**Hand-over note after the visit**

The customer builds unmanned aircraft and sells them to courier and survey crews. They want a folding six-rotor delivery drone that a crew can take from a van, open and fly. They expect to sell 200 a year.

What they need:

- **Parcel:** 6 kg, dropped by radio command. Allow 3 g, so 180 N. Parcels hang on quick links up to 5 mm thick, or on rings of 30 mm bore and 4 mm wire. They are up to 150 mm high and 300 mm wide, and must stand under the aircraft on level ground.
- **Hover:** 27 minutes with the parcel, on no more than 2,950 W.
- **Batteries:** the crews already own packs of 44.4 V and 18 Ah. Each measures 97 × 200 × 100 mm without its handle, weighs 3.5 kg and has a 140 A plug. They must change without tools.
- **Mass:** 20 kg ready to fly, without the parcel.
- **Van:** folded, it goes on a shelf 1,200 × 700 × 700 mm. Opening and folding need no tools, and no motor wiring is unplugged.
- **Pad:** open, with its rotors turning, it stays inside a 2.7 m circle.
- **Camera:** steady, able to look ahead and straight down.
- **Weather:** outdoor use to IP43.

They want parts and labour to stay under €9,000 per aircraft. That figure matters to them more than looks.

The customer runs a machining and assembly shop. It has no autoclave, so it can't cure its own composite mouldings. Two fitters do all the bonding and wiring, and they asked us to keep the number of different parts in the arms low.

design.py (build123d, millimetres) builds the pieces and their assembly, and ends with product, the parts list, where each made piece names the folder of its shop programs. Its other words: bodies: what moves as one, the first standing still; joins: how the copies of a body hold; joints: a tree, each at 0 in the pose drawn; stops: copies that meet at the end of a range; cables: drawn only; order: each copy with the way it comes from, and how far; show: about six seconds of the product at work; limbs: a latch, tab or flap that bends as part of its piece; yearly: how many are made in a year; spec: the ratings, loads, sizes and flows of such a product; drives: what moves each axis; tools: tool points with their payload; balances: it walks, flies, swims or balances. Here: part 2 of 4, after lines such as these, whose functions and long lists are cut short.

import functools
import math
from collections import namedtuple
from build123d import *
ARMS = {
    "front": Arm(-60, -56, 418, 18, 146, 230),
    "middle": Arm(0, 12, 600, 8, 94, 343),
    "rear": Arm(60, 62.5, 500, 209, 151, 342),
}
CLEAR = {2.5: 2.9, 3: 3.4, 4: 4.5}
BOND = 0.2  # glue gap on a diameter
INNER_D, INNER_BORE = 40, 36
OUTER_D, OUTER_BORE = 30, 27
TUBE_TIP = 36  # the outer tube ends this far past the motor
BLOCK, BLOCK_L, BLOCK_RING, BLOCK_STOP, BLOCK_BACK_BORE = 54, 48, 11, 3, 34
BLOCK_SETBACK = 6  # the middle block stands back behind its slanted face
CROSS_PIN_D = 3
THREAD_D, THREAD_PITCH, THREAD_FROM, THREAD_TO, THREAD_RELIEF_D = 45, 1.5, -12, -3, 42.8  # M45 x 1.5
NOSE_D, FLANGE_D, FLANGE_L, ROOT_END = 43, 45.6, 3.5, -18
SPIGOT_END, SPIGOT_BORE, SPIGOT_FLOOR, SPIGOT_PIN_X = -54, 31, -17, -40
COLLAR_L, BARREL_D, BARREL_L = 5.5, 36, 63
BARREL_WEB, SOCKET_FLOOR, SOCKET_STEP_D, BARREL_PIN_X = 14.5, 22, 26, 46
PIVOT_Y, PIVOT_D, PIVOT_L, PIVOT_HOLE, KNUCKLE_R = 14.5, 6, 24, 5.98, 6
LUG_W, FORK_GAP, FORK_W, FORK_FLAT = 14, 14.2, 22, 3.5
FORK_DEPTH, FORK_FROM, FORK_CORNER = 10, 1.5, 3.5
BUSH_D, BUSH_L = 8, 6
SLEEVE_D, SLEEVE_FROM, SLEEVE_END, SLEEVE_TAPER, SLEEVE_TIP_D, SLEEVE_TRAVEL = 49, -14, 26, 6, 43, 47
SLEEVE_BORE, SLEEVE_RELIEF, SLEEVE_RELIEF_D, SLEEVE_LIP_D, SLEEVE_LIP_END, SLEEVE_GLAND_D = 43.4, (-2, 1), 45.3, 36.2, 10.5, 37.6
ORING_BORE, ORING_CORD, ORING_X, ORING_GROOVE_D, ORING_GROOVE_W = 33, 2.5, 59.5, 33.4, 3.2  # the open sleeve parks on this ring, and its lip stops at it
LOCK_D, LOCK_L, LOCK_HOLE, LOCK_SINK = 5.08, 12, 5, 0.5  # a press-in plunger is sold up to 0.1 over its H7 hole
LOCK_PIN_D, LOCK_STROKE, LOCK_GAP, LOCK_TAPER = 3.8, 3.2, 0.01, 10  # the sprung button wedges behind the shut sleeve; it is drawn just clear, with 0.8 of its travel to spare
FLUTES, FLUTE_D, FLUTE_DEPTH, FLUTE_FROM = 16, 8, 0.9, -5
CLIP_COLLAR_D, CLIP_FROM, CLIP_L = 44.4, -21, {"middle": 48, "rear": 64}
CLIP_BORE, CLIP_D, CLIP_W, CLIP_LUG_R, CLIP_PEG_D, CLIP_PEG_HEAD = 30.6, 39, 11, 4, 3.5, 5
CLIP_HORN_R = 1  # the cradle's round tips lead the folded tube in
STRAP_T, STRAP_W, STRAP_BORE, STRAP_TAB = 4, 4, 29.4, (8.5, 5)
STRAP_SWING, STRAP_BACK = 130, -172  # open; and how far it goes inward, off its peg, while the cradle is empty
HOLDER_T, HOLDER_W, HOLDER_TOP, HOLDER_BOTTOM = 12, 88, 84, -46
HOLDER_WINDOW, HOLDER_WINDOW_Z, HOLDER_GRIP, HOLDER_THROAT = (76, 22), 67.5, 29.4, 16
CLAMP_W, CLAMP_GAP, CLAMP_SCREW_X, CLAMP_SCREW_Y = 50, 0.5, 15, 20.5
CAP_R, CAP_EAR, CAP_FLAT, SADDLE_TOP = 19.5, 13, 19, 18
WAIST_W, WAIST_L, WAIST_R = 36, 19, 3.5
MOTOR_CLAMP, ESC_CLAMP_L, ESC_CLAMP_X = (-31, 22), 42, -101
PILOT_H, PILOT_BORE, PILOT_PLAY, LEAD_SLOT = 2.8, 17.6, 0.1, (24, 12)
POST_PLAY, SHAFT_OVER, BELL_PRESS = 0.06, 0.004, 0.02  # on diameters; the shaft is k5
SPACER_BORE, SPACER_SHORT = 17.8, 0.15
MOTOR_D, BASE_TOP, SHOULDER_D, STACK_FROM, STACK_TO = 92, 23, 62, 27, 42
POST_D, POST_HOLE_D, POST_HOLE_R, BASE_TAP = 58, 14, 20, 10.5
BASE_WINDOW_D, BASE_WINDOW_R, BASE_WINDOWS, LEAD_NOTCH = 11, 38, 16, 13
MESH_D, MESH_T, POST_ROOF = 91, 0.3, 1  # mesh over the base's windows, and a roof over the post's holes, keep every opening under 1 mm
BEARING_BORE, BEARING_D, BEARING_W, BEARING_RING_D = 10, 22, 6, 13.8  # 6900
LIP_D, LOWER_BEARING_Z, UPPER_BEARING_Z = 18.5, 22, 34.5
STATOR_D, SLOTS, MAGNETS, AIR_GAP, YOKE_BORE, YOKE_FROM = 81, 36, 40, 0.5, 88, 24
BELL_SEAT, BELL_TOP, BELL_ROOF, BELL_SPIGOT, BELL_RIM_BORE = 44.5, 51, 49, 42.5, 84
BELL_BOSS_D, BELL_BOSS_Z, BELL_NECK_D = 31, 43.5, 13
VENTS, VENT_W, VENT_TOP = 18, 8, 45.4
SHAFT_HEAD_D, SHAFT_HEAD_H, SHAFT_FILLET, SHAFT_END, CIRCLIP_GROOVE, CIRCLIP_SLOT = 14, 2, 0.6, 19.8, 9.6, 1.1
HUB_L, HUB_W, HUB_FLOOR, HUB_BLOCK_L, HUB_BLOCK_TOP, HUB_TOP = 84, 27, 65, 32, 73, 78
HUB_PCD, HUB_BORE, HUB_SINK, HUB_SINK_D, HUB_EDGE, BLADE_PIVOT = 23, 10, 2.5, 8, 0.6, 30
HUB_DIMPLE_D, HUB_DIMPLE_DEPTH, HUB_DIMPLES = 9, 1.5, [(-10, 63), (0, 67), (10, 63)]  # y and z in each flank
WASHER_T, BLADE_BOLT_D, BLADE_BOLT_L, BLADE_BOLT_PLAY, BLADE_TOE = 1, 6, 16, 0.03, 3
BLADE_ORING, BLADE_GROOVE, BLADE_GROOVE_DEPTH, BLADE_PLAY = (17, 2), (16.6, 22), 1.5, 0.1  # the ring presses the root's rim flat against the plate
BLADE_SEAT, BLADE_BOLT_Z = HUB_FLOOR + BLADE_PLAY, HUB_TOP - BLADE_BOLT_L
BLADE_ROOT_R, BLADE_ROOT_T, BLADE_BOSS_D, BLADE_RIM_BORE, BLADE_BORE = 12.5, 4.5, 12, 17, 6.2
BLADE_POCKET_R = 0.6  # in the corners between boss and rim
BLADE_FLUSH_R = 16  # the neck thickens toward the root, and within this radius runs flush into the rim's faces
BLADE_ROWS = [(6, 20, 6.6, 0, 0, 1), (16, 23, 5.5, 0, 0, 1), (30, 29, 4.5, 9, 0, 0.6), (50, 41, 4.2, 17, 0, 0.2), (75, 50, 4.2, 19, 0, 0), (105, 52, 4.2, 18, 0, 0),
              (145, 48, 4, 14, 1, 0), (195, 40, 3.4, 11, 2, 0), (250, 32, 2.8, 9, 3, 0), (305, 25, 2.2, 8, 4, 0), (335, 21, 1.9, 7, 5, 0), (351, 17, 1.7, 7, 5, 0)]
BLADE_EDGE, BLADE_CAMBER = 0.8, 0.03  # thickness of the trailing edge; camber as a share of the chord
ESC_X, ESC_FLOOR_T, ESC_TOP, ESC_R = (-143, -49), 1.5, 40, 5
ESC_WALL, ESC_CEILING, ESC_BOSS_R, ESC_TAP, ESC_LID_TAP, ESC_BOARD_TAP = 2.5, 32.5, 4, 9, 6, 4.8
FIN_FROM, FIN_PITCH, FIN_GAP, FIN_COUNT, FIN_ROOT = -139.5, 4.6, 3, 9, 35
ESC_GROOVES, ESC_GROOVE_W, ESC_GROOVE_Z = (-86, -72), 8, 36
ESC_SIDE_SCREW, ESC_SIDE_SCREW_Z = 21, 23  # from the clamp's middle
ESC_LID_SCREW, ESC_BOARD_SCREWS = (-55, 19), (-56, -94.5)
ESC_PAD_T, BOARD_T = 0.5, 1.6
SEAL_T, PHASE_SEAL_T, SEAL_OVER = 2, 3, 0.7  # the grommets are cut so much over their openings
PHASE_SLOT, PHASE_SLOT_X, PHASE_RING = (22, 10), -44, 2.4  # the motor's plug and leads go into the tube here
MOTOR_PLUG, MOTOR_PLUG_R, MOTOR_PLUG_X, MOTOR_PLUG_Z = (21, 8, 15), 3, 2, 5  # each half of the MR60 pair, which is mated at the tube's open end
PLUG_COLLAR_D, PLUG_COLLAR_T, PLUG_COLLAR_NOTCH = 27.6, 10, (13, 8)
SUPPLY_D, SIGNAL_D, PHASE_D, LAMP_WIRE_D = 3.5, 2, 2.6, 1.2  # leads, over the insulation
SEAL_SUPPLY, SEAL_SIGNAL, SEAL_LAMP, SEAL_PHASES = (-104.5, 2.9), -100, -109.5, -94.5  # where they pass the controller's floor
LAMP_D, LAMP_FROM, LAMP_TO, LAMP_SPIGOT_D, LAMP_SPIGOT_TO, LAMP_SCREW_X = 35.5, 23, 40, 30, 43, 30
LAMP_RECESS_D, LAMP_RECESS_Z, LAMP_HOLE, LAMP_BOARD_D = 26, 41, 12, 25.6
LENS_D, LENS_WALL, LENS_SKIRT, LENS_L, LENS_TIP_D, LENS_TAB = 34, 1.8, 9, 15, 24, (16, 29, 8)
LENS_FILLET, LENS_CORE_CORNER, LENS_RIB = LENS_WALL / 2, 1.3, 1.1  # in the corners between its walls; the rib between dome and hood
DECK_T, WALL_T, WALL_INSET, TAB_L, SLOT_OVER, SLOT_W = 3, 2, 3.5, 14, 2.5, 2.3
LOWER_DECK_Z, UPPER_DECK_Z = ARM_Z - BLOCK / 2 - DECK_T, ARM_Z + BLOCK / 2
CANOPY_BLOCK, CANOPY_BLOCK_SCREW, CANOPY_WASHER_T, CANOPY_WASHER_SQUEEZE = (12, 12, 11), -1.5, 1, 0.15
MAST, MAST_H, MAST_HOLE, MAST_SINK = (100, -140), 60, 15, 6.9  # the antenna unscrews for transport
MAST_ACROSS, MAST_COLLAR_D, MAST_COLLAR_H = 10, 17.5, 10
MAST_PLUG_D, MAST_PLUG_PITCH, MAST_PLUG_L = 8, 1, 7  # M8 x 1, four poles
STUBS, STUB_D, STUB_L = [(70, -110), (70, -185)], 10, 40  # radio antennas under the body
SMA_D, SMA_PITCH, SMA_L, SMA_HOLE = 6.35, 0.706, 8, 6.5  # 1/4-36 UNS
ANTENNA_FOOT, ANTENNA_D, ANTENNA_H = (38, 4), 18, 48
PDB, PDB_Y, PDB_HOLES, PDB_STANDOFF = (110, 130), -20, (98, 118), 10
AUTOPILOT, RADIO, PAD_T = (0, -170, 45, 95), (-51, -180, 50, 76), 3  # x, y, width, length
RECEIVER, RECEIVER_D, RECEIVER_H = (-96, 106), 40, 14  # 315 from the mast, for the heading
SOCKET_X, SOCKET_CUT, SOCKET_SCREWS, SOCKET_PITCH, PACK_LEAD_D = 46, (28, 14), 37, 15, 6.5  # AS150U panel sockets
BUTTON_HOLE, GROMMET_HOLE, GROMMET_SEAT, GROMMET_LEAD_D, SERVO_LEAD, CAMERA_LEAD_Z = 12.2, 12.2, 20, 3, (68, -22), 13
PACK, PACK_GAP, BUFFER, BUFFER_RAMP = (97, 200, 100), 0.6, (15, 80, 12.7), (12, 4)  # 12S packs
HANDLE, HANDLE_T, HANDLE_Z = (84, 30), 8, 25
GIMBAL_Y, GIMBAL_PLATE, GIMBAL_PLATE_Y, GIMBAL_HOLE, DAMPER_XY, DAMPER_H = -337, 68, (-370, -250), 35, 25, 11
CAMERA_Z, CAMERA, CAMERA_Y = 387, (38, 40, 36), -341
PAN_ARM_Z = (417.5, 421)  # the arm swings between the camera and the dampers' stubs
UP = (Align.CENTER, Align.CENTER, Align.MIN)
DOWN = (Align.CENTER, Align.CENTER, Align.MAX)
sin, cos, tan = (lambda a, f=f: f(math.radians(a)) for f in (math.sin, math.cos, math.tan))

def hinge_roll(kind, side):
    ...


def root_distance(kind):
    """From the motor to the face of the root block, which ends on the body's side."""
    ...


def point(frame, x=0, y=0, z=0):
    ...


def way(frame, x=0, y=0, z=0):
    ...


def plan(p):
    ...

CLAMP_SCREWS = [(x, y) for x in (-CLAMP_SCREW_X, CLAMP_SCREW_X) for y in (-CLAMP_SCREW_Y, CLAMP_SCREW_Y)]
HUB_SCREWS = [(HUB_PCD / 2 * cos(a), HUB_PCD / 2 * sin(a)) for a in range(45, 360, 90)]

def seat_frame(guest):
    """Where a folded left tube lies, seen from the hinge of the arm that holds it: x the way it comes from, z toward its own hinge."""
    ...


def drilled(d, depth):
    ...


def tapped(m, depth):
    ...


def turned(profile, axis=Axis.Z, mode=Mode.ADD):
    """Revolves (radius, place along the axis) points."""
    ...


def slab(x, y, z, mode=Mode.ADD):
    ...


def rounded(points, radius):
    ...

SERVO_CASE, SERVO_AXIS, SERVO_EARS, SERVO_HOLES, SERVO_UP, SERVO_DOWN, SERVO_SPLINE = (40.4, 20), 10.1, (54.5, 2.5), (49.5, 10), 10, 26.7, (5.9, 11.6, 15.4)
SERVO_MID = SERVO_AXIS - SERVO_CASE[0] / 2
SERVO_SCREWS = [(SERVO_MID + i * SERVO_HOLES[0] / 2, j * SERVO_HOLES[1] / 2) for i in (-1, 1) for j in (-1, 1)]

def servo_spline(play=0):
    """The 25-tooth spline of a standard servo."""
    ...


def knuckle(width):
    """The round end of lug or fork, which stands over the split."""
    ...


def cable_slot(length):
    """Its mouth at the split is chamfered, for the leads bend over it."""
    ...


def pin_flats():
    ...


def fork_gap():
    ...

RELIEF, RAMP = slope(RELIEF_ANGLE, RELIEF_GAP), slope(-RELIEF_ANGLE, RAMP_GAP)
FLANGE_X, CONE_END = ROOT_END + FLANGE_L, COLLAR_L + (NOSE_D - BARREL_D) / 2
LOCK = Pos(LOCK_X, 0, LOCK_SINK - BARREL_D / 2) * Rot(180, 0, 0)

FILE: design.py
def make_hinge_root():
    nose, crest, relief, flange, spigot = NOSE_D / 2, THREAD_D / 2, THREAD_RELIEF_D / 2, FLANGE_D / 2, (INNER_BORE - BOND) / 2
    with BuildPart() as root:
        turned([(0, 0), (nose, 0), (nose, THREAD_TO + 1), (crest, THREAD_TO), (crest, THREAD_FROM), (relief, THREAD_FROM), (relief, FLANGE_X), (flange, FLANGE_X), (flange, ROOT_END),
                (spigot, ROOT_END), (spigot, SPIGOT_END + 0.8), (spigot - 0.8, SPIGOT_END), (SPIGOT_BORE / 2, SPIGOT_END), (SPIGOT_BORE / 2, SPIGOT_FLOOR), (0, SPIGOT_FLOOR)], Axis.X)
        add(cable_slot(SPIGOT_FLOOR), mode=Mode.SUBTRACT)
        add(knuckle(FORK_W))
        extrude(fork_gap(), -KNUCKLE_R - FORK_DEPTH, mode=Mode.SUBTRACT)
        with BuildSketch(RAMP):
            Rectangle(NOSE_D, FORK_GAP, align=(Align.MAX, Align.CENTER))
        extrude(amount=20, mode=Mode.SUBTRACT)
        extrude(pin_flats(), -FORK_FLAT, mode=Mode.SUBTRACT)
        with Locations((0, PIVOT_Y, FORK_W / 2)):
            drilled(PIVOT_HOLE, FORK_W)
        with Locations((SPIGOT_PIN_X, 0, INNER_D / 2)):
            drilled(CROSS_PIN_D, INNER_D)
    return root.part


def make_hinge_barrel():
    nose, barrel, socket = NOSE_D / 2, BARREL_D / 2, (OUTER_D + BOND) / 2
    groove, near, far = ORING_GROOVE_D / 2, ORING_X - ORING_GROOVE_W / 2, ORING_X + ORING_GROOVE_W / 2
    with BuildPart() as half:
        turned([(0, 0), (nose, 0), (nose, COLLAR_L), (barrel, CONE_END), (barrel, near), (groove, near), (groove, far), (barrel, far), (barrel, BARREL_L - 0.8), (barrel - 0.8, BARREL_L),
                (socket + 0.5, BARREL_L), (socket, BARREL_L - 0.5), (socket, SOCKET_FLOOR), (SOCKET_STEP_D / 2, SOCKET_FLOOR), (SOCKET_STEP_D / 2, BARREL_WEB), (0, BARREL_WEB)], Axis.X)
        add(cable_slot(SOCKET_FLOOR), mode=Mode.SUBTRACT)
        add(knuckle(LUG_W))
        with BuildSketch(RELIEF):
            with Locations((0, LUG_W / 2 + 15), (0, -LUG_W / 2 - 15)):
                Rectangle(50, 30)
        extrude(amount=20, mode=Mode.SUBTRACT)
        with Locations((0, PIVOT_Y, LUG_W / 2)):
            drilled(BUSH_D, LUG_W)
        with Locations((BARREL_PIN_X, 0, barrel)):
            drilled(CROSS_PIN_D, BARREL_D)
        with Locations(LOCK * Pos(0, 0, LOCK_SINK)):
            drilled(LOCK_HOLE, barrel)
    return half.part


# Diameter and place: the cone that draws the barrel, the lip, and the gland that rides on to the O-ring.
SLEEVE_SEAT = [(SLEEVE_BORE, COLLAR_L - (SLEEVE_BORE - NOSE_D) / 2), (SLEEVE_LIP_D, CONE_END - (SLEEVE_LIP_D - BARREL_D) / 2)]
SLEEVE_GLAND = [(SLEEVE_LIP_D, SLEEVE_LIP_END), (SLEEVE_GLAND_D, SLEEVE_LIP_END + 1.2), (SLEEVE_GLAND_D, SLEEVE_END - 1), (SLEEVE_GLAND_D + 1, SLEEVE_END)]


def make_lock_sleeve():
    outer, crest, relief, (near, far) = SLEEVE_D / 2, THREAD_D / 2, SLEEVE_RELIEF_D / 2, SLEEVE_RELIEF
    with BuildPart() as sleeve:
        turned([(crest, SLEEVE_FROM), (crest, near), (relief, near), (relief, far), (SLEEVE_BORE / 2, far), *[(d / 2, x) for d, x in SLEEVE_SEAT + SLEEVE_GLAND],
                (SLEEVE_TIP_D / 2, SLEEVE_END), (outer, SLEEVE_END - SLEEVE_TAPER), (outer, SLEEVE_FROM + 2), (outer - 1, SLEEVE_FROM)], Axis.X)
        with BuildSketch(Plane.YZ.offset(FLUTE_FROM)):
            with PolarLocations(outer - FLUTE_DEPTH + FLUTE_D / 2, FLUTES):
                Circle(FLUTE_D / 2)
        extrude(amount=SLEEVE_END - FLUTE_FROM, mode=Mode.SUBTRACT)
    return sleeve.part


def make_inner_tube(kind, side):
    """x = 0 at the hinge's split."""
    block = ARMS[kind].hinge - root_distance(kind) - BLOCK_SETBACK * (kind == "middle")
    with BuildPart() as tube:
        start = block + BLOCK_STOP - BLOCK_L
        turned([(INNER_BORE / 2, start), (INNER_D / 2, start), (INNER_D / 2, ROOT_END), (INNER_BORE / 2, ROOT_END)], Axis.X)
        with Locations(Pos(block - BLOCK_L / 2, 0, INNER_D), Rot(hinge_roll(kind, side), 0, 0) * Pos(SPIGOT_PIN_X, 0, INNER_D)):
            drilled(CROSS_PIN_D, 2 * INNER_D)
    return tube.part


def make_outer_tube(kind, side):
    """x = 0 under the motor."""
    split_x = -ARMS[kind].hinge
    with BuildPart() as tube:
        turned([(OUTER_BORE / 2, split_x + SOCKET_FLOOR), (OUTER_D / 2, split_x + SOCKET_FLOOR), (OUTER_D / 2, TUBE_TIP), (OUTER_BORE / 2, TUBE_TIP)], Axis.X)
        with Locations(Rot(hinge_roll(kind, side), 0, 0) * Pos(split_x + BARREL_PIN_X, 0, OUTER_D)):
            drilled(CROSS_PIN_D, 2 * OUTER_D)
        with Locations(Pos(LAMP_SCREW_X, -OUTER_D, 0) * Rot(90, 0, 0)):
            drilled(2.7, 2 * OUTER_D)
        with Locations(Pos(split_x, 0, 0) * Rot(hinge_roll(kind, side), 0, 0) * LOCK):
            drilled(LOCK_HOLE + 0.5, OUTER_D / 2)
        with Locations((0, 0, 0), (ESC_CLAMP_X, 0, 0)):
            drilled(3.2, OUTER_D)  # for the locating screws of motor and controller
        with BuildSketch():
            for x, slot in ((ESC_CLAMP_X, LEAD_SLOT), (PHASE_SLOT_X, PHASE_SLOT)):
                with Locations((x, 0)):
                    SlotOverall(*slot)
        extrude(amount=OUTER_D, mode=Mode.SUBTRACT)
    return tube.part


STRAP_PEGS = [(0, s * (CLIP_BORE / 2 + CLIP_LUG_R + 0.2)) for s in (1, -1)]  # the strap turns on the first; its other eye is pulled over the head of the second
STRAP_STOP = plan(point(Pos(*STRAP_PEGS[0]) * Rot(0, 0, STRAP_SWING) * Pos(0, -STRAP_PEGS[0][1]) * Rot(0, 0, 70), STRAP_BORE / 2 + STRAP_W + CLIP_PEG_D / 2))


@functools.cache
def arm_clip(kind):
    """A collar on a left inner tube, with a cradle for each folded arm that it holds."""
    end, start = CLIP_FROM, CLIP_FROM - CLIP_L[kind]
    with BuildSketch() as mouth:
        Circle(CLIP_BORE / 2)
        Rectangle(60, CLIP_BORE, align=(Align.MIN, Align.CENTER))
    with BuildSketch() as hoop:
        Circle(CLIP_D / 2)
        with Locations(*STRAP_PEGS):
            Circle(CLIP_LUG_R)
        add(mouth.sketch, mode=Mode.SUBTRACT)
        fillet(hoop.vertices().group_by(Axis.X)[-1], CLIP_HORN_R)
    with BuildPart() as clip:
        turned([(0, start), (CLIP_COLLAR_D / 2 - 0.8, start), (CLIP_COLLAR_D / 2, start + 3), (CLIP_COLLAR_D / 2, end - 3), (CLIP_COLLAR_D / 2 - 0.8, end), (0, end)], Axis.X)
        for guest in ("front", "rear") if kind == "middle" else ("middle",):
            seat = seat_frame(guest)
            anchor = Vector((start + end) / 2, 0, 0)
            toward = point(seat.inverse(), *anchor)
            toward = Vector(toward.X - 0.3 * abs(toward.Y), toward.Y, 0).normalized()
            lean = Vector(0, seat.position.Y, seat.position.Z).normalized()
            with BuildPart(mode=Mode.PRIVATE) as cradle:
                with BuildSketch(Plane(anchor + lean * 15, x_dir=(1, 0, 0), z_dir=lean)):
                    RectangleRounded(CLIP_L[kind] - 8, 22 if guest != "rear" else 16, 7)
                neck = Plane(point(seat, *(toward * 13)), x_dir=way(seat, z=1).cross(way(seat, *toward)), z_dir=way(seat, *-toward))
                with BuildSketch(neck):
                    RectangleRounded(26, CLIP_W - 1, 2)
                loft(ruled=True)
                extrude(seat * mouth.sketch, 40, both=True, mode=Mode.SUBTRACT)
                extrude(seat * hoop.sketch, CLIP_W / 2, both=True)
                with BuildSketch(Plane(seat).offset(CLIP_W / 2)):  # room for the strap
                    Circle(STRAP_PEGS[0][1] + CLIP_LUG_R + 0.6)
                extrude(amount=30, mode=Mode.SUBTRACT)
                with BuildSketch(Plane(seat).offset(CLIP_W / 2)):  # the ear that stops the open strap
                    SlotCenterPoint((Vector(STRAP_STOP) + Vector(STRAP_PEGS[0])) / 2, STRAP_STOP, CLIP_PEG_D + 1)
                extrude(amount=-4)
                with Locations(*[seat * Pos(x, y, CLIP_W / 2 - 1) for x, y in STRAP_PEGS + [STRAP_STOP]]):
                    Cylinder(CLIP_PEG_D / 2, STRAP_T + 1.1, align=UP)
                with Locations(*[seat * Pos(x, y, CLIP_W / 2 + STRAP_T + 0.1) for x, y in STRAP_PEGS]):
                    Cone(CLIP_PEG_HEAD / 2, CLIP_PEG_D / 2 - 0.2, 1.8, align=UP)
            add(cradle.part)
        turned([(0, start), ((INNER_D + 0.3) / 2, start), ((INNER_D + 0.3) / 2, end), (0, end)], Axis.X, Mode.SUBTRACT)
    return clip.part


def make_middle_clip_left():
    return arm_clip("middle")


def make_middle_clip_right():
    return mirror(arm_clip("middle"), Plane.XZ)


def make_rear_clip_left():
    return arm_clip("rear")


def make_rear_clip_right():
    return mirror(arm_clip("rear"), Plane.XZ)


def make_clip_strap():
    with BuildPart() as strap:
        with BuildSketch() as flat:
            Circle(STRAP_BORE / 2 + STRAP_W)
            Circle(STRAP_BORE / 2, mode=Mode.SUBTRACT)
            Rectangle(CLIP_D, 2 * CLIP_D, align=(Align.MIN, Align.CENTER), mode=Mode.INTERSECT)
            with Locations(*STRAP_PEGS):
                Circle(CLIP_LUG_R)
            with Locations(Pos(STRAP_PEGS[1]) * Pos(-STRAP_TAB[0] / 2, 0)):  # pull tab
                SlotCenterToCenter(*STRAP_TAB)
            with Locations(*STRAP_PEGS):
                Circle(CLIP_PEG_D / 2 - 0.15, mode=Mode.SUBTRACT)
        extrude(amount=STRAP_T)
    return strap.part


def make_blade_holder():
    half, throat = HOLDER_W / 2, HOLDER_THROAT / 2
    outline = [(half, HOLDER_TOP), (-half, HOLDER_TOP), (-half, 22), (-12, throat + 3), (-12, -throat - 3), (-28, -19), (-28, -36), (-14, HOLDER_BOTTOM), (30, HOLDER_BOTTOM), (half, -24)]
    with BuildPart() as holder:
        with BuildSketch() as flat:
            Polygon(*outline, align=None)
            fillet(flat.vertices().filter_by(lambda v: abs(v.X + 12) > 0.1), 8)
            Circle(HOLDER_GRIP / 2, mode=Mode.SUBTRACT)
            with Locations((0, HOLDER_WINDOW_Z)):
                RectangleRounded(*HOLDER_WINDOW, 4, mode=Mode.SUBTRACT)
        extrude(amount=HOLDER_T)
    return holder.part


# ================================================================ pod
def cap_section():
    with BuildSketch() as section:
        Circle(CAP_R)
        Rectangle(CLAMP_W, 2 * CAP_EAR)
        with Locations((0, -(CLAMP_GAP + CAP_FLAT) / 2)):
            Rectangle(CLAMP_W, CAP_FLAT - CLAMP_GAP, mode=Mode.INTERSECT)
        fillet(section.vertices().filter_by(lambda v: abs(v.Y + CAP_EAR) < 0.01), 1)
        Circle(OUTER_D / 2, mode=Mode.SUBTRACT)
    return section.sketch


def saddle_section(top=SADDLE_TOP):
    with BuildSketch() as section:
        with Locations((0, (top + CLAMP_GAP) / 2)):
            Rectangle(CLAMP_W, top - CLAMP_GAP)
        Circle(OUTER_D / 2, mode=Mode.SUBTRACT)
    return section.sketch


def waist():
    with BuildSketch() as notches:
        with Locations((0, WAIST_W / 2 + 10), (0, -WAIST_W / 2 - 10)):
            RectangleRounded(WAIST_L, 20, WAIST_R)
    return notches.sketch


def clamp_half(section, ends):
    with BuildPart() as half:
        extrude(Plane.YZ.offset(ends[0]) * section, ends[1] - ends[0], dir=(1, 0, 0))
        extrude(waist(), CAP_R + 1, both=True, mode=Mode.SUBTRACT)
        with Locations(*[(x, y, CAP_R) for x, y in CLAMP_SCREWS]):
            drilled(CLEAR[4], 2 * CAP_R)
    return half.part


ESC_CLAMP = (-ESC_CLAMP_L / 2, ESC_CLAMP_L / 2)


def clamp_cap(ends):
    with BuildPart() as cap:
        add(clamp_half(cap_section(), ends))
        drilled(3, CAP_R)  # M3 for the locating screw
    return cap.part


def make_motor_cap():
    return clamp_cap(MOTOR_CLAMP)


def make_controller_cap():
    return clamp_cap(ESC_CLAMP)


WAVE_Z = SADDLE_TOP + PILOT_H


def make_motor_saddle():
    with BuildPart() as saddle:
        add(clamp_half(saddle_section(), MOTOR_CLAMP))
        pilot, bore = (BEARING_D - PILOT_PLAY) / 2, PILOT_BORE / 2  # centres the motor and seats its wave washer
        turned([(bore, SADDLE_TOP), (pilot, SADDLE_TOP), (pilot, WAVE_Z - 0.3), (pilot - 0.3, WAVE_Z), (bore, WAVE_Z)])
    return saddle.part


def make_controller_saddle():
    with BuildPart() as saddle:
        add(clamp_half(saddle_section(), ESC_CLAMP))
        with BuildSketch():
            SlotOverall(*LEAD_SLOT)
        extrude(amount=SADDLE_TOP, mode=Mode.SUBTRACT)
    return saddle.part


LIP_Z = UPPER_BEARING_Z + BEARING_W
BASE_WINDOW_ANGLES = [180 + 360 / BASE_WINDOWS * k for k in range(1, BASE_WINDOWS)]


def lead_notch():
    with BuildSketch() as notch:
        with Locations((-BASE_WINDOW_R - 10, 0)):
            SlotCenterToCenter(20, LEAD_NOTCH)
    return notch.sketch


def make_motor_base():
    seat, rim, post = BEARING_D / 2, MOTOR_D / 2, (POST_D - POST_PLAY) / 2
    with BuildPart() as base:
        turned([(seat + 0.5, SADDLE_TOP), (rim - 1.5, SADDLE_TOP), (rim, SADDLE_TOP + 1.5), (rim, BASE_TOP), (SHOULDER_D / 2, BASE_TOP), (SHOULDER_D / 2, STACK_FROM), (post, STACK_FROM),
                (post, STACK_TO - 0.5), (post - 0.5, STACK_TO), (LIP_D / 2, STACK_TO), (LIP_D / 2, LIP_Z), (seat, LIP_Z), (seat, SADDLE_TOP + 0.5)])
        with Locations((0, 0, STACK_TO - POST_ROOF)), PolarLocations(POST_HOLE_R, 4):  # blind, from below
            drilled(POST_HOLE_D, STACK_TO)
        with Locations(*[(BASE_WINDOW_R * cos(a), BASE_WINDOW_R * sin(a), BASE_TOP) for a in BASE_WINDOW_ANGLES]):
            drilled(BASE_WINDOW_D, BASE_TOP)
        extrude(lead_notch(), BASE_TOP, mode=Mode.SUBTRACT)
        with Locations(*[Pos(x, y, SADDLE_TOP) * Rot(180, 0, 0) for x, y in CLAMP_SCREWS]):
            tapped(4, BASE_TAP)
    return base.part


SPACER_Z = LOWER_BEARING_Z + BEARING_W
OUTER_SPACER = (SPACER_BORE, BEARING_D - PILOT_PLAY, UPPER_BEARING_Z - SPACER_Z - SPACER_SHORT)  # bore, outside, length
INNER_SPACER = (BEARING_BORE + PILOT_PLAY, BELL_NECK_D, UPPER_BEARING_Z - SPACER_Z)


def spacer(bore, outside, length):
    with BuildPart() as tube:
        turned([(bore / 2, 0), (outside / 2, 0), (outside / 2, length - 0.3), (outside / 2 - 0.3, length), (bore / 2, length)])
    return tube.part


def make_bearing_spacer():  # a little short, so that it takes the lift only if the upper bearing fails
    return spacer(*OUTER_SPACER)


def make_inner_spacer():  # leads the wave washer's preload and the lift from the lower inner ring to the upper
    return spacer(*INNER_SPACER)


def make_motor_bell():
    rim, spigot, bore = MOTOR_D / 2, (YOKE_BORE - POST_PLAY) / 2, (BEARING_BORE - BELL_PRESS) / 2
    with BuildPart() as bell:
        turned([(bore, LIP_Z), (BELL_NECK_D / 2, LIP_Z), (BELL_NECK_D / 2, BELL_BOSS_Z), (BELL_BOSS_D / 2, BELL_BOSS_Z), (BELL_BOSS_D / 2, BELL_ROOF), (BELL_RIM_BORE / 2, BELL_ROOF),
                (BELL_RIM_BORE / 2, BELL_SPIGOT), (spigot - 0.4, BELL_SPIGOT), (spigot, BELL_SPIGOT + 0.4), (spigot, BELL_SEAT), (rim, BELL_SEAT), (rim, BELL_TOP - 1.5), (rim - 1.5, BELL_TOP),
                (bore + SHAFT_FILLET, BELL_TOP), (bore, BELL_TOP - SHAFT_FILLET)])
        with Locations((0, 0, VENT_TOP)), PolarLocations(spigot, VENTS):
            Box(10, VENT_W, 10, align=DOWN, mode=Mode.SUBTRACT)
        with Locations(*[(x, y, BELL_TOP) for x, y in HUB_SCREWS]):
            drilled(4, BELL_TOP - BELL_BOSS_Z)
    return bell.part


def make_motor_shaft():
    r, head, top, groove = (BEARING_BORE + SHAFT_OVER) / 2, (SHAFT_HEAD_D - POST_PLAY) / 2, BELL_TOP + SHAFT_HEAD_H, LOWER_BEARING_Z - CIRCLIP_SLOT
    with BuildPart() as shaft:
        turned([(0, SHAFT_END), (r - 0.3, SHAFT_END), (r, SHAFT_END + 0.3), (r, groove), (CIRCLIP_GROOVE / 2, groove), (CIRCLIP_GROOVE / 2, LOWER_BEARING_Z), (r, LOWER_BEARING_Z),
                (r, BELL_TOP), (head, BELL_TOP), (head, top - 0.4), (head - 0.4, top), (0, top)])
        fillet(shaft.edges().filter_by(GeomType.CIRCLE).filter_by(lambda e: abs(e.center().Z - BELL_TOP) < 0.01 and e.radius < head - 1), SHAFT_FILLET)
    return shaft.part


BLADE_PIVOTS = [(0, BLADE_PIVOT), (0, -BLADE_PIVOT)]


def make_propeller_hub():
    with BuildPart() as hub:
        with BuildSketch(Plane.XY.offset(BELL_TOP)):
            SlotOverall(HUB_L, HUB_W, rotation=90)
        extrude(amount=HUB_FLOOR - BELL_TOP)
        slab((-HUB_W / 2, HUB_W / 2), (-HUB_BLOCK_L / 2, HUB_BLOCK_L / 2), (HUB_FLOOR, HUB_BLOCK_TOP))
        with Locations((0, 0, HUB_BLOCK_TOP)):
            drilled(SHAFT_HEAD_D, HUB_BLOCK_TOP)
            with Locations(*HUB_SCREWS):
                drilled(CLEAR[4], HUB_BLOCK_TOP)
            with Locations(*BLADE_PIVOTS):
                drilled(5, HUB_BLOCK_TOP)
                drilled(BLADE_BOLT_D, HUB_BLOCK_TOP - BLADE_BOLT_Z)  # the bolt's shoulder takes the blade's pull
        with BuildSketch(Plane.XY.offset(HUB_FLOOR)):
            with Locations(*BLADE_PIVOTS):
                Circle(BLADE_GROOVE[1] / 2)
                Circle(BLADE_GROOVE[0] / 2, mode=Mode.SUBTRACT)
        extrude(amount=-BLADE_GROOVE_DEPTH, mode=Mode.SUBTRACT)
        with Locations(*[Pos(s * HUB_W / 2, y, z) * Rot(0, 90 * s, 0) for s in (1, -1) for y, z in HUB_DIMPLES]):
            drilled(HUB_DIMPLE_D, HUB_DIMPLE_DEPTH)
    return hub.part


def make_hub_plate():
    with BuildPart() as plate:
        with BuildSketch(Plane.XY.offset(HUB_BLOCK_TOP)):
            SlotOverall(HUB_L, HUB_W, rotation=90)
        extrude(amount=HUB_TOP - HUB_BLOCK_TOP)
        chamfer(plate.edges().group_by(Axis.Z)[-1], HUB_EDGE)
        with Locations((0, 0, HUB_TOP)):
            drilled(HUB_BORE, HUB_TOP)
            with Locations(*HUB_SCREWS):
                drilled(CLEAR[4], HUB_TOP)
                drilled(HUB_SINK_D, HUB_SINK)
            with Locations(*BLADE_PIVOTS):
                drilled(BLADE_BOLT_D, HUB_TOP)
    return plate.part


def blade_point(row, u, v=0):
    """u runs from the trailing edge (0) to the leading edge (1), v stands square to the chord."""
    span, chord, _, pitch, drop, _ = row
    along = (u - 0.5) * chord
    return Vector(span, along * cos(pitch) - v * sin(pitch), along * sin(pitch) + v * cos(pitch) - drop)


def blade_section(row):
    _, chord, thickness, _, _, full = row
    steps = [0, 0.06, 0.18, 0.34, 0.52, 0.7, 0.84, 0.94, 0.985]

    def half(u):
        foil = 2.6 * math.sqrt(1 - u) * u
        return BLADE_EDGE / 2 * (1 - u) + (thickness - BLADE_EDGE / 3) / 2 * (foil * (1 - full) + full * (1 - abs(2 * u - 1) ** 3) ** 0.7)

    camber = lambda u: BLADE_CAMBER * chord * (1 - full) * 4 * u * (1 - u)
    skin = [blade_point(row, u, camber(u) + half(u)) for u in steps] + [blade_point(row, 1)] + [blade_point(row, u, camber(u) - half(u)) for u in steps[::-1]]
    marks = [0, 0.6, 1.6, 2.9, 4.3, 5.7, 6.9, 7.9, 8.5, 9]
    return Wire([Edge.make_spline(skin, parameters=marks + [18 - m for m in marks[-2::-1]]), Edge.make_line(skin[-1], skin[0])])


@functools.cache
def make_blade_ccw():
    boss = (HUB_BLOCK_TOP - BLADE_SEAT) / 2 - WASHER_T
    with BuildPart() as blade:
        add(Solid.make_loft([blade_section(row) for row in BLADE_ROWS]))
        with Locations(*[Rot(turn, 0, 0) * Pos(0, 0, boss) for turn in (0, 180)]):
            Cylinder(BLADE_FLUSH_R, boss, align=UP, mode=Mode.SUBTRACT)
        Cylinder(BLADE_ROOT_R, 2 * boss)  # the rim's broad faces set pitch and track
        with BuildSketch(Plane.YZ):  # cored out between boss and rim
            with Locations(*[(BLADE_BOSS_D / 2, s * (BLADE_ROOT_T + boss) / 2) for s in (1, -1)]):
                RectangleRounded((BLADE_RIM_BORE - BLADE_BOSS_D) / 2, boss, BLADE_POCKET_R, align=(Align.MIN, Align.CENTER))
        revolve(mode=Mode.SUBTRACT)
        Cylinder(BLADE_BORE / 2, 2 * boss, mode=Mode.SUBTRACT)
    return blade.part


def make_blade_cw():
    return mirror(make_blade_ccw(), Plane.XZ)


ESC_MID, ESC_L, ESC_Z = sum(ESC_X) / 2, ESC_X[1] - ESC_X[0], SADDLE_TOP + ESC_FLOOR_T
ESC_CLAMP_SCREWS = [(ESC_CLAMP_X + x, y) for x, y in CLAMP_SCREWS]
ESC_LID_SCREWS = [(ESC_LID_SCREW[0], s * ESC_LID_SCREW[1]) for s in (1, -1)]
ESC_SIDE_SCREWS = [Pos(ESC_CLAMP_X + x, s * CLAMP_W / 2, ESC_SIDE_SCREW_Z) * Rot(-90 * s, 0, 0) for s in (1, -1) for x in (-ESC_SIDE_SCREW, ESC_SIDE_SCREW)]


def controller_room(inset):
    """The room in the housing, round its screw bosses."""
    with BuildSketch() as room:
        with Locations((ESC_MID, 0)):
            Rectangle(ESC_L - 2 * (ESC_WALL + inset), CLAMP_W - 2 * (ESC_WALL + inset))
        for x, y in ESC_CLAMP_SCREWS:
            with Locations((x, y + math.copysign(5, y))):
                RectangleRounded(2 * (ESC_BOSS_R + inset), 2 * (ESC_BOSS_R + inset) + 10, ESC_BOSS_R + inset - 1, mode=Mode.SUBTRACT)
        for x, y in ESC_LID_SCREWS:
            with Locations((x + 5, y + math.copysign(5, y))):
                RectangleRounded(2 * (ESC_BOSS_R + inset) + 9, 2 * (ESC_BOSS_R + inset) + 9, ESC_BOSS_R + inset - 1, mode=Mode.SUBTRACT)
        sharp = [v for v in room.vertices() if sum(e.geom_type == GeomType.LINE for e in room.edges() if any((Vector(w) - Vector(v)).length < 1e-4 for w in e.vertices())) == 2]
        fillet(sharp, 2.7 - inset)
    return room.sketch


def make_controller_housing():
    with BuildPart() as housing:
        with BuildSketch(Plane.XY.offset(ESC_Z)):
            with Locations((ESC_MID, 0)):
                RectangleRounded(ESC_L, CLAMP_W, ESC_R)
        extrude(amount=ESC_TOP - ESC_Z)
        extrude(controller_room(0), ESC_CEILING, dir=(0, 0, 1), mode=Mode.SUBTRACT)
        with Locations(*[(FIN_FROM + k * FIN_PITCH, 0, FIN_ROOT) for k in range(FIN_COUNT)]):
            Box(FIN_GAP, CLAMP_W, ESC_TOP, align=UP, mode=Mode.SUBTRACT)
        with Locations(*[(x, 0, ESC_GROOVE_Z) for x in ESC_GROOVES]):
            Box(ESC_GROOVE_W, CLAMP_W, ESC_TOP, align=UP, mode=Mode.SUBTRACT)
        with Locations(*ESC_SIDE_SCREWS):
            drilled(2.5, 2 * ESC_WALL)
        with Locations(*[Pos(x, y, ESC_Z) * Rot(180, 0, 0) for x, y in ESC_CLAMP_SCREWS]):
            tapped(4, ESC_TAP)
        with Locations(*[Pos(x, y, ESC_Z) * Rot(180, 0, 0) for x, y in ESC_LID_SCREWS]):
            tapped(3, ESC_LID_TAP)
        with Locations(*[Pos(x, 0, ESC_CEILING) * Rot(180, 0, 0) for x in ESC_BOARD_SCREWS]):
            tapped(2.5, ESC_BOARD_TAP)
    return housing.part


def make_controller_floor():
    with BuildPart() as floor:
        with BuildSketch():
            with Locations((ESC_MID, 0)):
                RectangleRounded(ESC_L, CLAMP_W, ESC_R)
            with Locations((ESC_CLAMP_X, 0)):
                SlotOverall(*LEAD_SLOT, mode=Mode.SUBTRACT)
            with Locations(*ESC_CLAMP_SCREWS):
                Circle(CLEAR[4] / 2, mode=Mode.SUBTRACT)
            with Locations(*ESC_LID_SCREWS):
                Circle(CLEAR[3] / 2, mode=Mode.SUBTRACT)
        extrude(amount=ESC_FLOOR_T)
    return floor.part

def controller_plate(thickness, hole):
    with BuildPart() as plate:
        extrude(controller_room(0.6), thickness, dir=(0, 0, 1))
        with Locations(*[(x, 0, thickness) for x in ESC_BOARD_SCREWS]):
            drilled(hole, thickness)
    return plate.part


def make_controller_board():  # hangs with its parts downward
    return controller_plate(BOARD_T, 2.7)


def make_thermal_pad():
    return controller_plate(ESC_PAD_T, 3.2)


def phase_holes(x):
    return [(x + PHASE_RING * cos(a), PHASE_RING * sin(a)) for a in (-120, 0, 120)]


def make_phase_grommet():  # squeezed in the tube's slot; it is threaded on the stator's leads before their plug
    with BuildPart() as grommet:
        with BuildSketch():
            with Locations((PHASE_SLOT_X, 0)):
                SlotOverall(PHASE_SLOT[0] + 2 * SEAL_OVER, PHASE_SLOT[1] + 2 * SEAL_OVER)
            with Locations(*phase_holes(-BASE_WINDOW_R)):
                Circle(PHASE_D / 2, mode=Mode.SUBTRACT)
        extrude(amount=PHASE_SEAL_T)
    return grommet.part


def make_plug_collar():  # keeps the motor's plug from rattling in the tube; the other leads pass in its notch
    with BuildPart() as collar:
        with BuildSketch():
            Circle(PLUG_COLLAR_D / 2)
            with Locations((0, MOTOR_PLUG_Z)):
                RectangleRounded(*MOTOR_PLUG[:2], MOTOR_PLUG_R, mode=Mode.SUBTRACT)
            with Locations((0, -PLUG_COLLAR_D / 2)):
                RectangleRounded(PLUG_COLLAR_NOTCH[0], 2 * PLUG_COLLAR_NOTCH[1], 2, mode=Mode.SUBTRACT)
        extrude(amount=PLUG_COLLAR_T)
    return collar.part


def make_supply_grommet():  # squeezed in the floor's slot, it takes the pull off the leads, which are threaded through it and then soldered
    x, y = SEAL_SUPPLY
    with BuildPart() as grommet:
        with BuildSketch():
            with Locations((ESC_CLAMP_X, 0)):
                SlotOverall(LEAD_SLOT[0] + 2 * SEAL_OVER, LEAD_SLOT[1] + 2 * SEAL_OVER)
            for d, spot in ((SUPPLY_D, (x, y)), (SUPPLY_D, (x, -y)), (SIGNAL_D, (SEAL_SIGNAL, 0)), (2 * LAMP_WIRE_D + 0.2, (SEAL_LAMP, 0)), *[(PHASE_D, p) for p in phase_holes(SEAL_PHASES)]):
                with Locations(spot):
                    Circle(d / 2, mode=Mode.SUBTRACT)
        extrude(amount=SEAL_T)
    return grommet.part


def make_lamp_body():
    outer, bore, spigot = LAMP_D / 2, (OUTER_D + BOND) / 2, LAMP_SPIGOT_D / 2
    with BuildPart() as body:
        turned([(bore + 0.4, LAMP_FROM), (outer, LAMP_FROM), (outer, LAMP_TO), (spigot, LAMP_TO), (spigot, LAMP_SPIGOT_TO - 0.4), (spigot - 0.4, LAMP_SPIGOT_TO), (LAMP_RECESS_D / 2, LAMP_SPIGOT_TO),
                (LAMP_RECESS_D / 2, LAMP_RECESS_Z), (LAMP_HOLE / 2, LAMP_RECESS_Z), (LAMP_HOLE / 2, TUBE_TIP), (bore, TUBE_TIP), (bore, LAMP_FROM + 0.4)], Axis.X)
        with Locations(Pos(LAMP_SCREW_X, -outer, 0) * Rot(90, 0, 0)):
            drilled(2.5, LAMP_D)
    return body.part


def make_lamp_board():
    with BuildPart() as board:
        Cylinder(LAMP_BOARD_D / 2, BOARD_T, align=UP)
    return board.part


def lens_form(inset):
    """The dome and the hood under it that lights the ground; z runs outward, -y downward."""
    width, reach, depth = LENS_TAB
    r, lean = LENS_D / 2 - inset, tan(2)
    with BuildPart() as form:
        turned([(0, 0), (r, 0), (r - LENS_SKIRT * lean, LENS_SKIRT - 0.4 * inset), (LENS_TIP_D / 2 - 0.4 * inset, LENS_L - inset), (0, LENS_L - inset)])
        fillet(form.edges().filter_by(GeomType.CIRCLE).filter_by(lambda e: e.center().Z > 1), 3 - inset)
        dome = form.part
        with BuildPart() as hood:
            with BuildSketch() as foot:
                with Locations((0, -reach / 2)):
                    RectangleRounded(width - 2 * inset, reach - 2 * inset, 4 - inset)
                if inset:  # the dome's wall runs on past the hood's hollow as a rib, and shuts the board in
                    Circle(r + LENS_RIB, mode=Mode.SUBTRACT)
                    fillet(foot.vertices().group_by(Axis.Y)[-1], LENS_CORE_CORNER)
            extrude(amount=depth - inset, taper=3)
            fillet(hood.edges().group_by(Axis.Z)[-1], LENS_FILLET + LENS_WALL - inset)
        if not inset:
            fillet(new_edges(dome, hood.part, combined=form.part).filter_by(lambda e: e.center().Z > 0.1), LENS_FILLET)
    return form.part


def make_lamp_lens():
    with BuildPart() as lens:
        add(lens_form(0))
        add(lens_form(LENS_WALL), mode=Mode.SUBTRACT)
    return lens.part


# ================================================================ bought parts
def screw_shank(d, length):
    turned([(0, 0), (d / 2, 0), (d / 2, 0.12 * d - length), (0.39 * d, -length), (0, -length)])


def hexagon(across, z, height):
    return extrude(Plane.XY.offset(z) * Face(Wire.make_polygon([(across / 2 / cos(30) * cos(a), across / 2 / cos(30) * sin(a)) for a in range(0, 360, 60)])), height, dir=(0, 0, 1), mode=Mode.PRIVATE)


@functools.cache
def make_cap_screw(d, length):  # ISO 4762
    with BuildPart() as screw:
        head = 0.75 * d + 0.5
        turned([(0, 0), (head, 0), (head, 0.9 * d), (head - 0.1 * d, d), (0, d)])
        screw_shank(d, length)
        add(hexagon(d / 2 + 1, 0.45 * d, d), mode=Mode.SUBTRACT)
    return screw.part


@functools.cache
def make_button_screw(d, length):  # ISO 7380
    head, height = 0.95 * d, 0.55 * d
    with BuildPart() as screw:
        with BuildSketch(Plane.XZ):
            with BuildLine():
                Polyline((0.4 * d, height), (0, height), (0, 0), (head, 0), (head, 0.15 * height))
                RadiusArc((head, 0.15 * height), (0.4 * d, height), -1.05 * d)
            make_face()
        revolve()
        screw_shank(d, length)
        add(hexagon(d / 2 + 0.5, 0.4 * height, d), mode=Mode.SUBTRACT)
    return screw.part


def make_sunk_screw():  # ISO 10642 M3 x 10
    with BuildPart() as screw:
        turned([(0, 0), (3.36, 0), (1.5, -1.86), (0, -1.86)])
        screw_shank(3, 10)
        add(hexagon(2, -1.2, 2), mode=Mode.SUBTRACT)
    return screw.part


def make_set_screw():  # ISO 4026 M2.5 x 4
    with BuildPart() as screw:
        screw_shank(2.5, 4)
        add(hexagon(1.3, -1.56, 2), mode=Mode.SUBTRACT)
    return screw.part


def make_tapping_screw():  # 2.9 x 9.5
    with BuildPart() as screw:
        turned([(0, -9.5), (0.3, -9.5), (1.45, -7.2), (1.45, 0), (2.75, 0), (2.75, 1.4), (1.8, 2.4), (0, 2.4)])
        with Locations((0, 0, 2.4), Pos(0, 0, 2.4) * Rot(0, 0, 90)):
            Box(3, 0.6, 1.3, align=DOWN, mode=Mode.SUBTRACT)
    return screw.part


@functools.cache
def make_lock_nut(d):  # ISO 10511
    across = 1.5 * d + 1
    with BuildPart() as nut:
        add(hexagon(across, 0, 0.8 * d))
        Cylinder(0.47 * across, d + 1, align=UP)
        Cylinder(d / 2, d + 1, align=UP, mode=Mode.SUBTRACT)
    return nut.part


def ring(bore, outside, z0, z1):
    with BuildPart() as piece:
        turned([(bore / 2, z0), (outside / 2, z0), (outside / 2, z1), (bore / 2, z1)])
    return piece.part


def make_insert(length):
    return ring(3, 4, -length, 0)


def make_bearing_inner():
    return ring(BEARING_BORE, BEARING_RING_D, 0, BEARING_W)


def make_bearing_outer():
    return ring(BEARING_RING_D + 0.2, BEARING_D, 0, BEARING_W)


def make_ptfe_washer():
    return ring(BLADE_BORE, 2 * BLADE_ROOT_R, 0, WASHER_T)


def make_canopy_washer():
    return ring(3, 6, 0, CANOPY_WASHER_T)


def make_grommet():  # its skin is pierced, and closes on the lead
    groove, panel, lead = 6, WALL_T, GROMMET_LEAD_D / 2
    with BuildPart() as grommet:
        turned([(4, -2), (8, -2), (8, 0), (groove, 0), (groove, panel), (8, panel), (8, panel + 2), (lead, panel + 2), (lead, panel + 1.2), (4, panel + 1.2)])
        fillet(grommet.edges().filter_by(GeomType.CIRCLE).filter_by(lambda e: e.radius > 7), 0.8)
    return grommet.part


def make_hinge_bush():
    return ring(PIVOT_D, BUSH_D, 0, BUSH_L)


def make_hook_bush():
    with BuildPart() as bush:
        turned([(4, 1), (7.5, 1), (7.5, 0), (5, 0), (5, -3.7), (4.55, -4.5), (4, -4.5)])
    return bush.part


def make_lock_button_body():
    with BuildPart() as body:
        Cylinder(LOCK_D / 2, LOCK_L, align=DOWN)
        chamfer(body.edges().group_by(Axis.Z)[0], 0.5)
        drilled(LOCK_PIN_D + 0.1, 2 * LOCK_STROKE)
    return body.part


def make_lock_button():
    with BuildPart() as pin:
        Cylinder(LOCK_PIN_D / 2, LOCK_STROKE, align=DOWN)
        Cone(LOCK_PIN_D / 2, LOCK_PIN_D / 2 - LOCK_STROKE * tan(LOCK_TAPER), LOCK_STROKE, align=UP)
        fillet(pin.edges().group_by(Axis.Z)[-1], 0.5)
    return pin.part


def make_hinge_pin():  # ISO 8734
    with BuildPart() as pin:
        Cylinder(PIVOT_D / 2, PIVOT_L, align=UP)
        chamfer(pin.edges().filter_by(GeomType.CIRCLE), 0.4)
    return pin.part


@functools.cache
def make_spring_pin(length):
    with BuildPart() as pin:
        Cylinder(CROSS_PIN_D / 2, length)
        chamfer(pin.edges().filter_by(GeomType.CIRCLE), 0.3)
        Cylinder(CROSS_PIN_D / 2 - 0.6, length, mode=Mode.SUBTRACT)
        slab((-0.18, 0.18), (-CROSS_PIN_D, 0), (-length, length), Mode.SUBTRACT)
    return pin.part


def make_oring(bore, cord):
    with BuildPart() as seal:
        Torus((bore + cord) / 2, cord / 2)
    return seal.part


def make_wave_washer():  # as fitted; it holds the bearings up against the lip
    wave = (LOWER_BEARING_Z - WAVE_Z - 0.3) / 2
    edge = lambda r: Edge.make_spline([(r * cos(a), r * sin(a), wave + wave * cos(3 * a)) for a in range(0, 360, 10)], periodic=True)
    with BuildPart() as washer:
        extrude(Face.make_surface_from_curves(edge(8.9), edge(10.8)), amount=0.3, dir=(0, 0, 1))
    return washer.part


def make_circlip():  # DIN 471 10 x 1
    inner = CIRCLIP_GROOVE / 2
    with BuildPart() as clip:
        with BuildSketch():
            with Locations((0, 0.36)):
                Circle(inner + 1.44)
            with Locations((0, -0.6 * inner)):
                Rectangle(8.4, inner + 3.3, align=(Align.CENTER, Align.MAX))
            Circle(inner + 3.3, mode=Mode.INTERSECT)
            Circle(inner, mode=Mode.SUBTRACT)
            Rectangle(2.4, 12, align=(Align.CENTER, Align.MAX), mode=Mode.SUBTRACT)
            with Locations((-2.7, -6), (2.7, -6)):
                Circle(0.75, mode=Mode.SUBTRACT)
        extrude(amount=1)
    return clip.part


def make_blade_bolt():  # ISO 7379 shoulder screw
    r, length = (BLADE_BOLT_D - BLADE_BOLT_PLAY) / 2, BLADE_BOLT_L
    with BuildPart() as bolt:
        turned([(0, -9.5), (2, -9.5), (2.5, -9), (2.5, -2.4), (1.93, -2.4), (1.93, 0), (r, 0), (r, length), (5, length), (5, length + 4.1), (4.6, length + 4.5), (0, length + 4.5)])
        add(hexagon(3, length + 2.1, 3), mode=Mode.SUBTRACT)
    return bolt.part


def make_thumb_screw():
    with BuildPart() as screw:
        Cylinder(8, 3.5, align=UP)
        with PolarLocations(8, 24):
            Box(0.7, 0.7, 8, rotation=(0, 0, 45), mode=Mode.SUBTRACT)
        screw_shank(4, 10)
    return screw.part


def make_standoff():
    with BuildPart() as post:
        add(hexagon(5.5, 0, PDB_STANDOFF))
        with Locations((0, 0, PDB_STANDOFF)):
            drilled(3, PDB_STANDOFF)
    return post.part


def make_mast():
    with BuildPart() as post:
        add(hexagon(MAST_ACROSS, 0, MAST_H))
        Cylinder(MAST_PLUG_D / 2, MAST_H + MAST_PLUG_L, align=UP)
        with Locations(Rot(180, 0, 0)):
            drilled(3, 10)
    return post.part


def make_arm_fuse():  # with its two clips
    with BuildPart() as fuse:
        with Locations((0, -7, 0), (0, 7, 0)):
            Box(6, 5, 9, align=UP)
        slab((-2.6, 2.6), (-9.6, 9.6), (8, 20))
    return fuse.part


def make_base_mesh():  # woven, but drawn as a sheet; the stator's leads pass through it in a dab of silicone
    with BuildPart() as mesh:
        with BuildSketch():
            Circle(MESH_D / 2)
            Circle(SHOULDER_D / 2 + 0.1, mode=Mode.SUBTRACT)
            with Locations(*phase_holes(-BASE_WINDOW_R)):
                Circle(PHASE_D / 2 + 0.1, mode=Mode.SUBTRACT)
        extrude(amount=MESH_T)
    return mesh.part


def make_stator():
    height, coil = STACK_TO - STACK_FROM, (SHOULDER_D / 2 + 1.2, STATOR_D / 2 - 1.2)
    with BuildPart() as stator:
        with BuildSketch(Plane.XY.offset(STACK_FROM)):
            Circle(STATOR_D / 2)
            with PolarLocations(STATOR_D / 2, SLOTS, 180 / SLOTS):
                Rectangle(2.4, 1.6, mode=Mode.SUBTRACT)
            Circle(POST_D / 2, mode=Mode.SUBTRACT)
        extrude(amount=height)
        with Locations((0, 0, STACK_FROM + height / 2)), PolarLocations(sum(coil) / 2, SLOTS):
            Box(coil[1] - coil[0], 5, height + 4)  # windings
    return stator.part


def make_magnet_ring():
    bore = STATOR_D + 2 * AIR_GAP
    with BuildPart() as rotor:
        add(ring(YOKE_BORE, MOTOR_D, YOKE_FROM, BELL_SEAT))
        with BuildSketch(Plane.XY.offset(STACK_FROM)):  # magnets
            Circle(YOKE_BORE / 2 + 0.5)
            Circle(bore / 2, mode=Mode.SUBTRACT)
            with PolarLocations(bore / 2, MAGNETS):
                Rectangle(YOKE_BORE - bore - 1, 1.2, mode=Mode.SUBTRACT)
        extrude(amount=STACK_TO - STACK_FROM)
    return rotor.part


def case(width, length, height, radius=3):
    with BuildPart() as box:
        Box(width, length, height, align=UP)
        fillet(box.edges().filter_by(Axis.Z), radius)
        chamfer(box.edges().group_by(Axis.Z)[-1], 1)
    return box.part


def make_battery_pack():
    with BuildPart() as pack:
        Box(*PACK, align=UP)
        fillet(pack.edges(), 5)
        with BuildSketch(Plane.XY.offset(HANDLE_Z)):  # the handle, which lies under the cage's bar
            with Locations((0, PACK[1] / 2)):
                RectangleRounded(HANDLE[0], 2 * HANDLE[1], HANDLE_T + 4)
                RectangleRounded(HANDLE[0] - 2 * HANDLE_T, 2 * (HANDLE[1] - HANDLE_T), 4, mode=Mode.SUBTRACT)
        extrude(amount=HANDLE_T)
    return pack.part


def make_pack_buffer():  # a length of sponge strip, which presses its pack down
    with BuildPart() as strip:
        (width, length, height), (run, rise) = BUFFER, BUFFER_RAMP
        with BuildSketch(Plane.YZ):
            side = [(length / 2 - run, -height), (length / 2, rise - height), (length / 2, 0)]
            Polygon(*side, *[(-y, z) for y, z in side[::-1]], align=None)
        extrude(amount=width / 2, both=True)
    return strip.part


def make_autopilot():
    with BuildPart() as unit:
        add(case(*AUTOPILOT[2:], 17))
        add(case(38, 38, 32))  # the damped inertial units
        with Locations(*[(x, y, 17) for x in (-11, 11) for y in (-39, -28, 28, 39)]):
            Box(14, 5, 5, align=DOWN, mode=Mode.SUBTRACT)  # keyed sockets
    return unit.part


def make_radio():
    with BuildPart() as unit:
        add(case(*RADIO[2:], 18))
        with Locations(*[(x, 0, 18) for x in range(-16, 17, 8)]):
            Box(4, RADIO[3] - 16, 3, align=DOWN, mode=Mode.SUBTRACT)
    return unit.part


def make_satellite_receiver():
    with BuildPart() as unit:
        Cylinder(RECEIVER_D / 2, RECEIVER_H, align=UP)
        fillet(unit.edges().group_by(Axis.Z)[-1], 4)
    return unit.part


def make_radio_antenna():
    with BuildPart() as stub:
        turned([(0, SMA_L), (SMA_D / 2, SMA_L), (SMA_D / 2, 0), (STUB_D / 2, 0), (STUB_D / 2 - 1, -STUB_L), (0, -STUB_L)])
        fillet(stub.edges().group_by(Axis.Z)[0], 2)
    return stub.part


def make_radio_antenna_nut():
    with BuildPart() as nut:
        add(hexagon(8, 0, 2))
        Cylinder(SMA_D / 2, 2, align=UP, mode=Mode.SUBTRACT)
    return nut.part


def make_antenna():
    with BuildPart() as antenna:
        turned([(0, MAST_PLUG_L + 1), (MAST_PLUG_D / 2, MAST_PLUG_L + 1), (MAST_PLUG_D / 2, 0), (ANTENNA_FOOT[0] / 2, 0), (ANTENNA_FOOT[0] / 2, ANTENNA_FOOT[1] - 1.5), (ANTENNA_D / 2 + 2, ANTENNA_FOOT[1]), (ANTENNA_D / 2, ANTENNA_FOOT[1] + 4), (ANTENNA_D / 2, ANTENNA_H), (0, ANTENNA_H)])
        fillet(antenna.edges().group_by(Axis.Z)[-1], 2)
    return antenna.part


def make_pack_socket():  # AS150U, its flange behind the wall
    with BuildPart() as socket:
        with BuildSketch():
            RectangleRounded(SOCKET_SCREWS + 8, SOCKET_CUT[1] + 4, 3)
            with Locations((-SOCKET_SCREWS / 2, 0), (SOCKET_SCREWS / 2, 0)):
                Circle(1.5, mode=Mode.SUBTRACT)
        extrude(amount=-5)
        with BuildSketch(Plane.XY.offset(-14)):
            RectangleRounded(*SOCKET_CUT, 2)
        extrude(amount=17)
        extrude(Pos(0, 0, -6) * plug_nose(), 9, mode=Mode.SUBTRACT)
    return socket.part


def plug_nose(tight=0):
    with BuildSketch() as nose:
        Rectangle(SOCKET_CUT[0] - 3 + tight, SOCKET_CUT[1] - 3 + tight)
        chamfer(nose.vertices().group_by(Axis.X)[0], 2.5)  # its key
    return nose.sketch


def make_pack_plug():
    with BuildPart() as plug:
        extrude(Pos(0, 0, -6) * plug_nose(0.04), 9)
        with BuildSketch(Plane.XY.offset(3)):
            RectangleRounded(*SOCKET_CUT, 2)
        extrude(amount=14)
    return plug.part


def motor_plug_half(way, tight, mode):
    width, height, length = MOTOR_PLUG
    with BuildPart() as half:
        with BuildSketch():
            RectangleRounded(width, height, MOTOR_PLUG_R)
        extrude(amount=way * length)
        with BuildSketch() as nose:
            Rectangle(width - 4 + tight, height - 3 + tight)
            chamfer(nose.vertices().group_by(Axis.X)[0], 1.5)  # its key
        extrude(amount=length / 2, mode=mode)
    return half.part


def make_motor_plug():
    return motor_plug_half(-1, 0.04, Mode.ADD)


def make_motor_socket():
    return motor_plug_half(1, 0, Mode.SUBTRACT)


def make_arming_button():
    with BuildPart() as button:
        turned([(0, -18), (5, -18), (5, -12), (6, -12), (6, 0), (7, 0), (7, 0.7), (6.2, 1.5), (4.6, 1.5), (4.6, -2.6), (0, -2.6)])
        with Locations((-2.5, 0, -18), (2.5, 0, -18)):
            Box(0.5, 2.2, 5, align=DOWN)
    return button.part


def make_arming_key():
    with BuildPart() as key:
        turned([(0, -1), (4.5, -1), (4.5, 1.55), (4.25, 1.8), (0, 1.8)])
    return key.part


def make_button_nut():
    with BuildPart() as nut:
        add(hexagon(14, -WALL_T - 3, 3))
        drilled(12, 10)
    return nut.part


def make_servo_case():
    with BuildPart() as servo:
        with BuildSketch(Plane.XY.offset(-SERVO_DOWN)):
            with Locations((SERVO_MID, 0)):
                RectangleRounded(*SERVO_CASE, 1)
        extrude(amount=SERVO_DOWN + SERVO_UP)
        with BuildSketch():
            with Locations((SERVO_MID, 0)):
                RectangleRounded(SERVO_EARS[0], SERVO_CASE[1], 1.6)
            with Locations(*SERVO_SCREWS):
                Circle(2.2, mode=Mode.SUBTRACT)
        extrude(amount=SERVO_EARS[1])
        Cylinder(6.5, SERVO_SPLINE[1], align=UP)
        with Locations((0, 0, SERVO_SPLINE[1])):
            drilled(SERVO_SPLINE[0] + 0.4, 2)
    return servo.part


def make_servo_output():
    _, start, end = SERVO_SPLINE
    with BuildPart() as output:
        extrude(Plane.XY.offset(start) * servo_spline(), end - start, dir=(0, 0, 1))
        with Locations((0, 0, start)):
            Cylinder(3, 2, align=DOWN)
        with Locations((0, 0, end)):
            drilled(3, 4.5)
    return output.part


GIMBAL_TOP = UPPER_DECK_Z + DAMPER_H  # underside of the gimbal's own plate
ROLL_Y = CAMERA_Y + 33


def make_gimbal_damper():
    with BuildPart() as damper:
        with BuildSketch(Plane.XZ):
            with BuildLine():
                Polyline((4.5, 0), (3, 0), (3, -DECK_T), (4.2, -DECK_T), (3, -DECK_T - 1.5), (1.5, -DECK_T - 1.5), (1.5, DAMPER_H + 3.5), (3, DAMPER_H + 3.5), (4.2, DAMPER_H + 2), (3, DAMPER_H + 2), (3, DAMPER_H), (4.5, DAMPER_H))
                ThreePointArc((4.5, DAMPER_H), (6.5, DAMPER_H / 2), (4.5, 0))
            make_face()
        revolve()
    return damper.part


def make_gimbal_base():
    with BuildPart() as base:
        with BuildSketch(Plane.XY.offset(GIMBAL_TOP)):
            for turn in (45, -45):
                SlotCenterToCenter(2 * DAMPER_XY / cos(45), 11, rotation=turn)
            with GridLocations(2 * DAMPER_XY, 2 * DAMPER_XY, 2, 2):
                Circle(3, mode=Mode.SUBTRACT)
        extrude(amount=2)
        turned([(0, 423), (15, 423), (15, GIMBAL_TOP + 6), (19, GIMBAL_TOP + 7), (19, GIMBAL_TOP + 12), (17.5, GIMBAL_TOP + 13.5), (0, GIMBAL_TOP + 13.5)])
    return base.part


def make_gimbal_pan_arm():
    back, (low, high) = ROLL_Y - GIMBAL_Y, PAN_ARM_Z
    with BuildPart() as arm:
        turned([(0, 418.5), (14, 418.5), (14, 423), (0, 423)])
        with BuildSketch(Plane.YZ):
            add(rounded([(0, low), (back + 6, low), (back + 6, CAMERA_Z), (back + 12, CAMERA_Z), (back + 12, high), (0, high)], 1.5))
        extrude(amount=7, both=True)
        with Locations(Pos(0, back, CAMERA_Z) * Rot(-90, 0, 0)):
            Cylinder(12, 12.5, align=UP)  # roll motor
    return arm.part


def make_gimbal_roll_arm():
    side, back = CAMERA[0] / 2, ROLL_Y - CAMERA_Y
    with BuildPart() as arm:
        with BuildSketch():
            add(rounded([(0, back), (0, back - 4), (side + 4, back - 4), (side + 4, 0), (side + 8, 0), (side + 8, back)], 1.5))
        extrude(amount=6, both=True)
        with Locations(Pos(0, back, 0) * Rot(90, 0, 0)):
            Cylinder(11, 4.5, align=UP)
        with Locations(Pos(side, 0, 0) * Rot(0, 90, 0)):
            Cylinder(11, 8.5, align=UP)  # tilt motor
    return arm.part
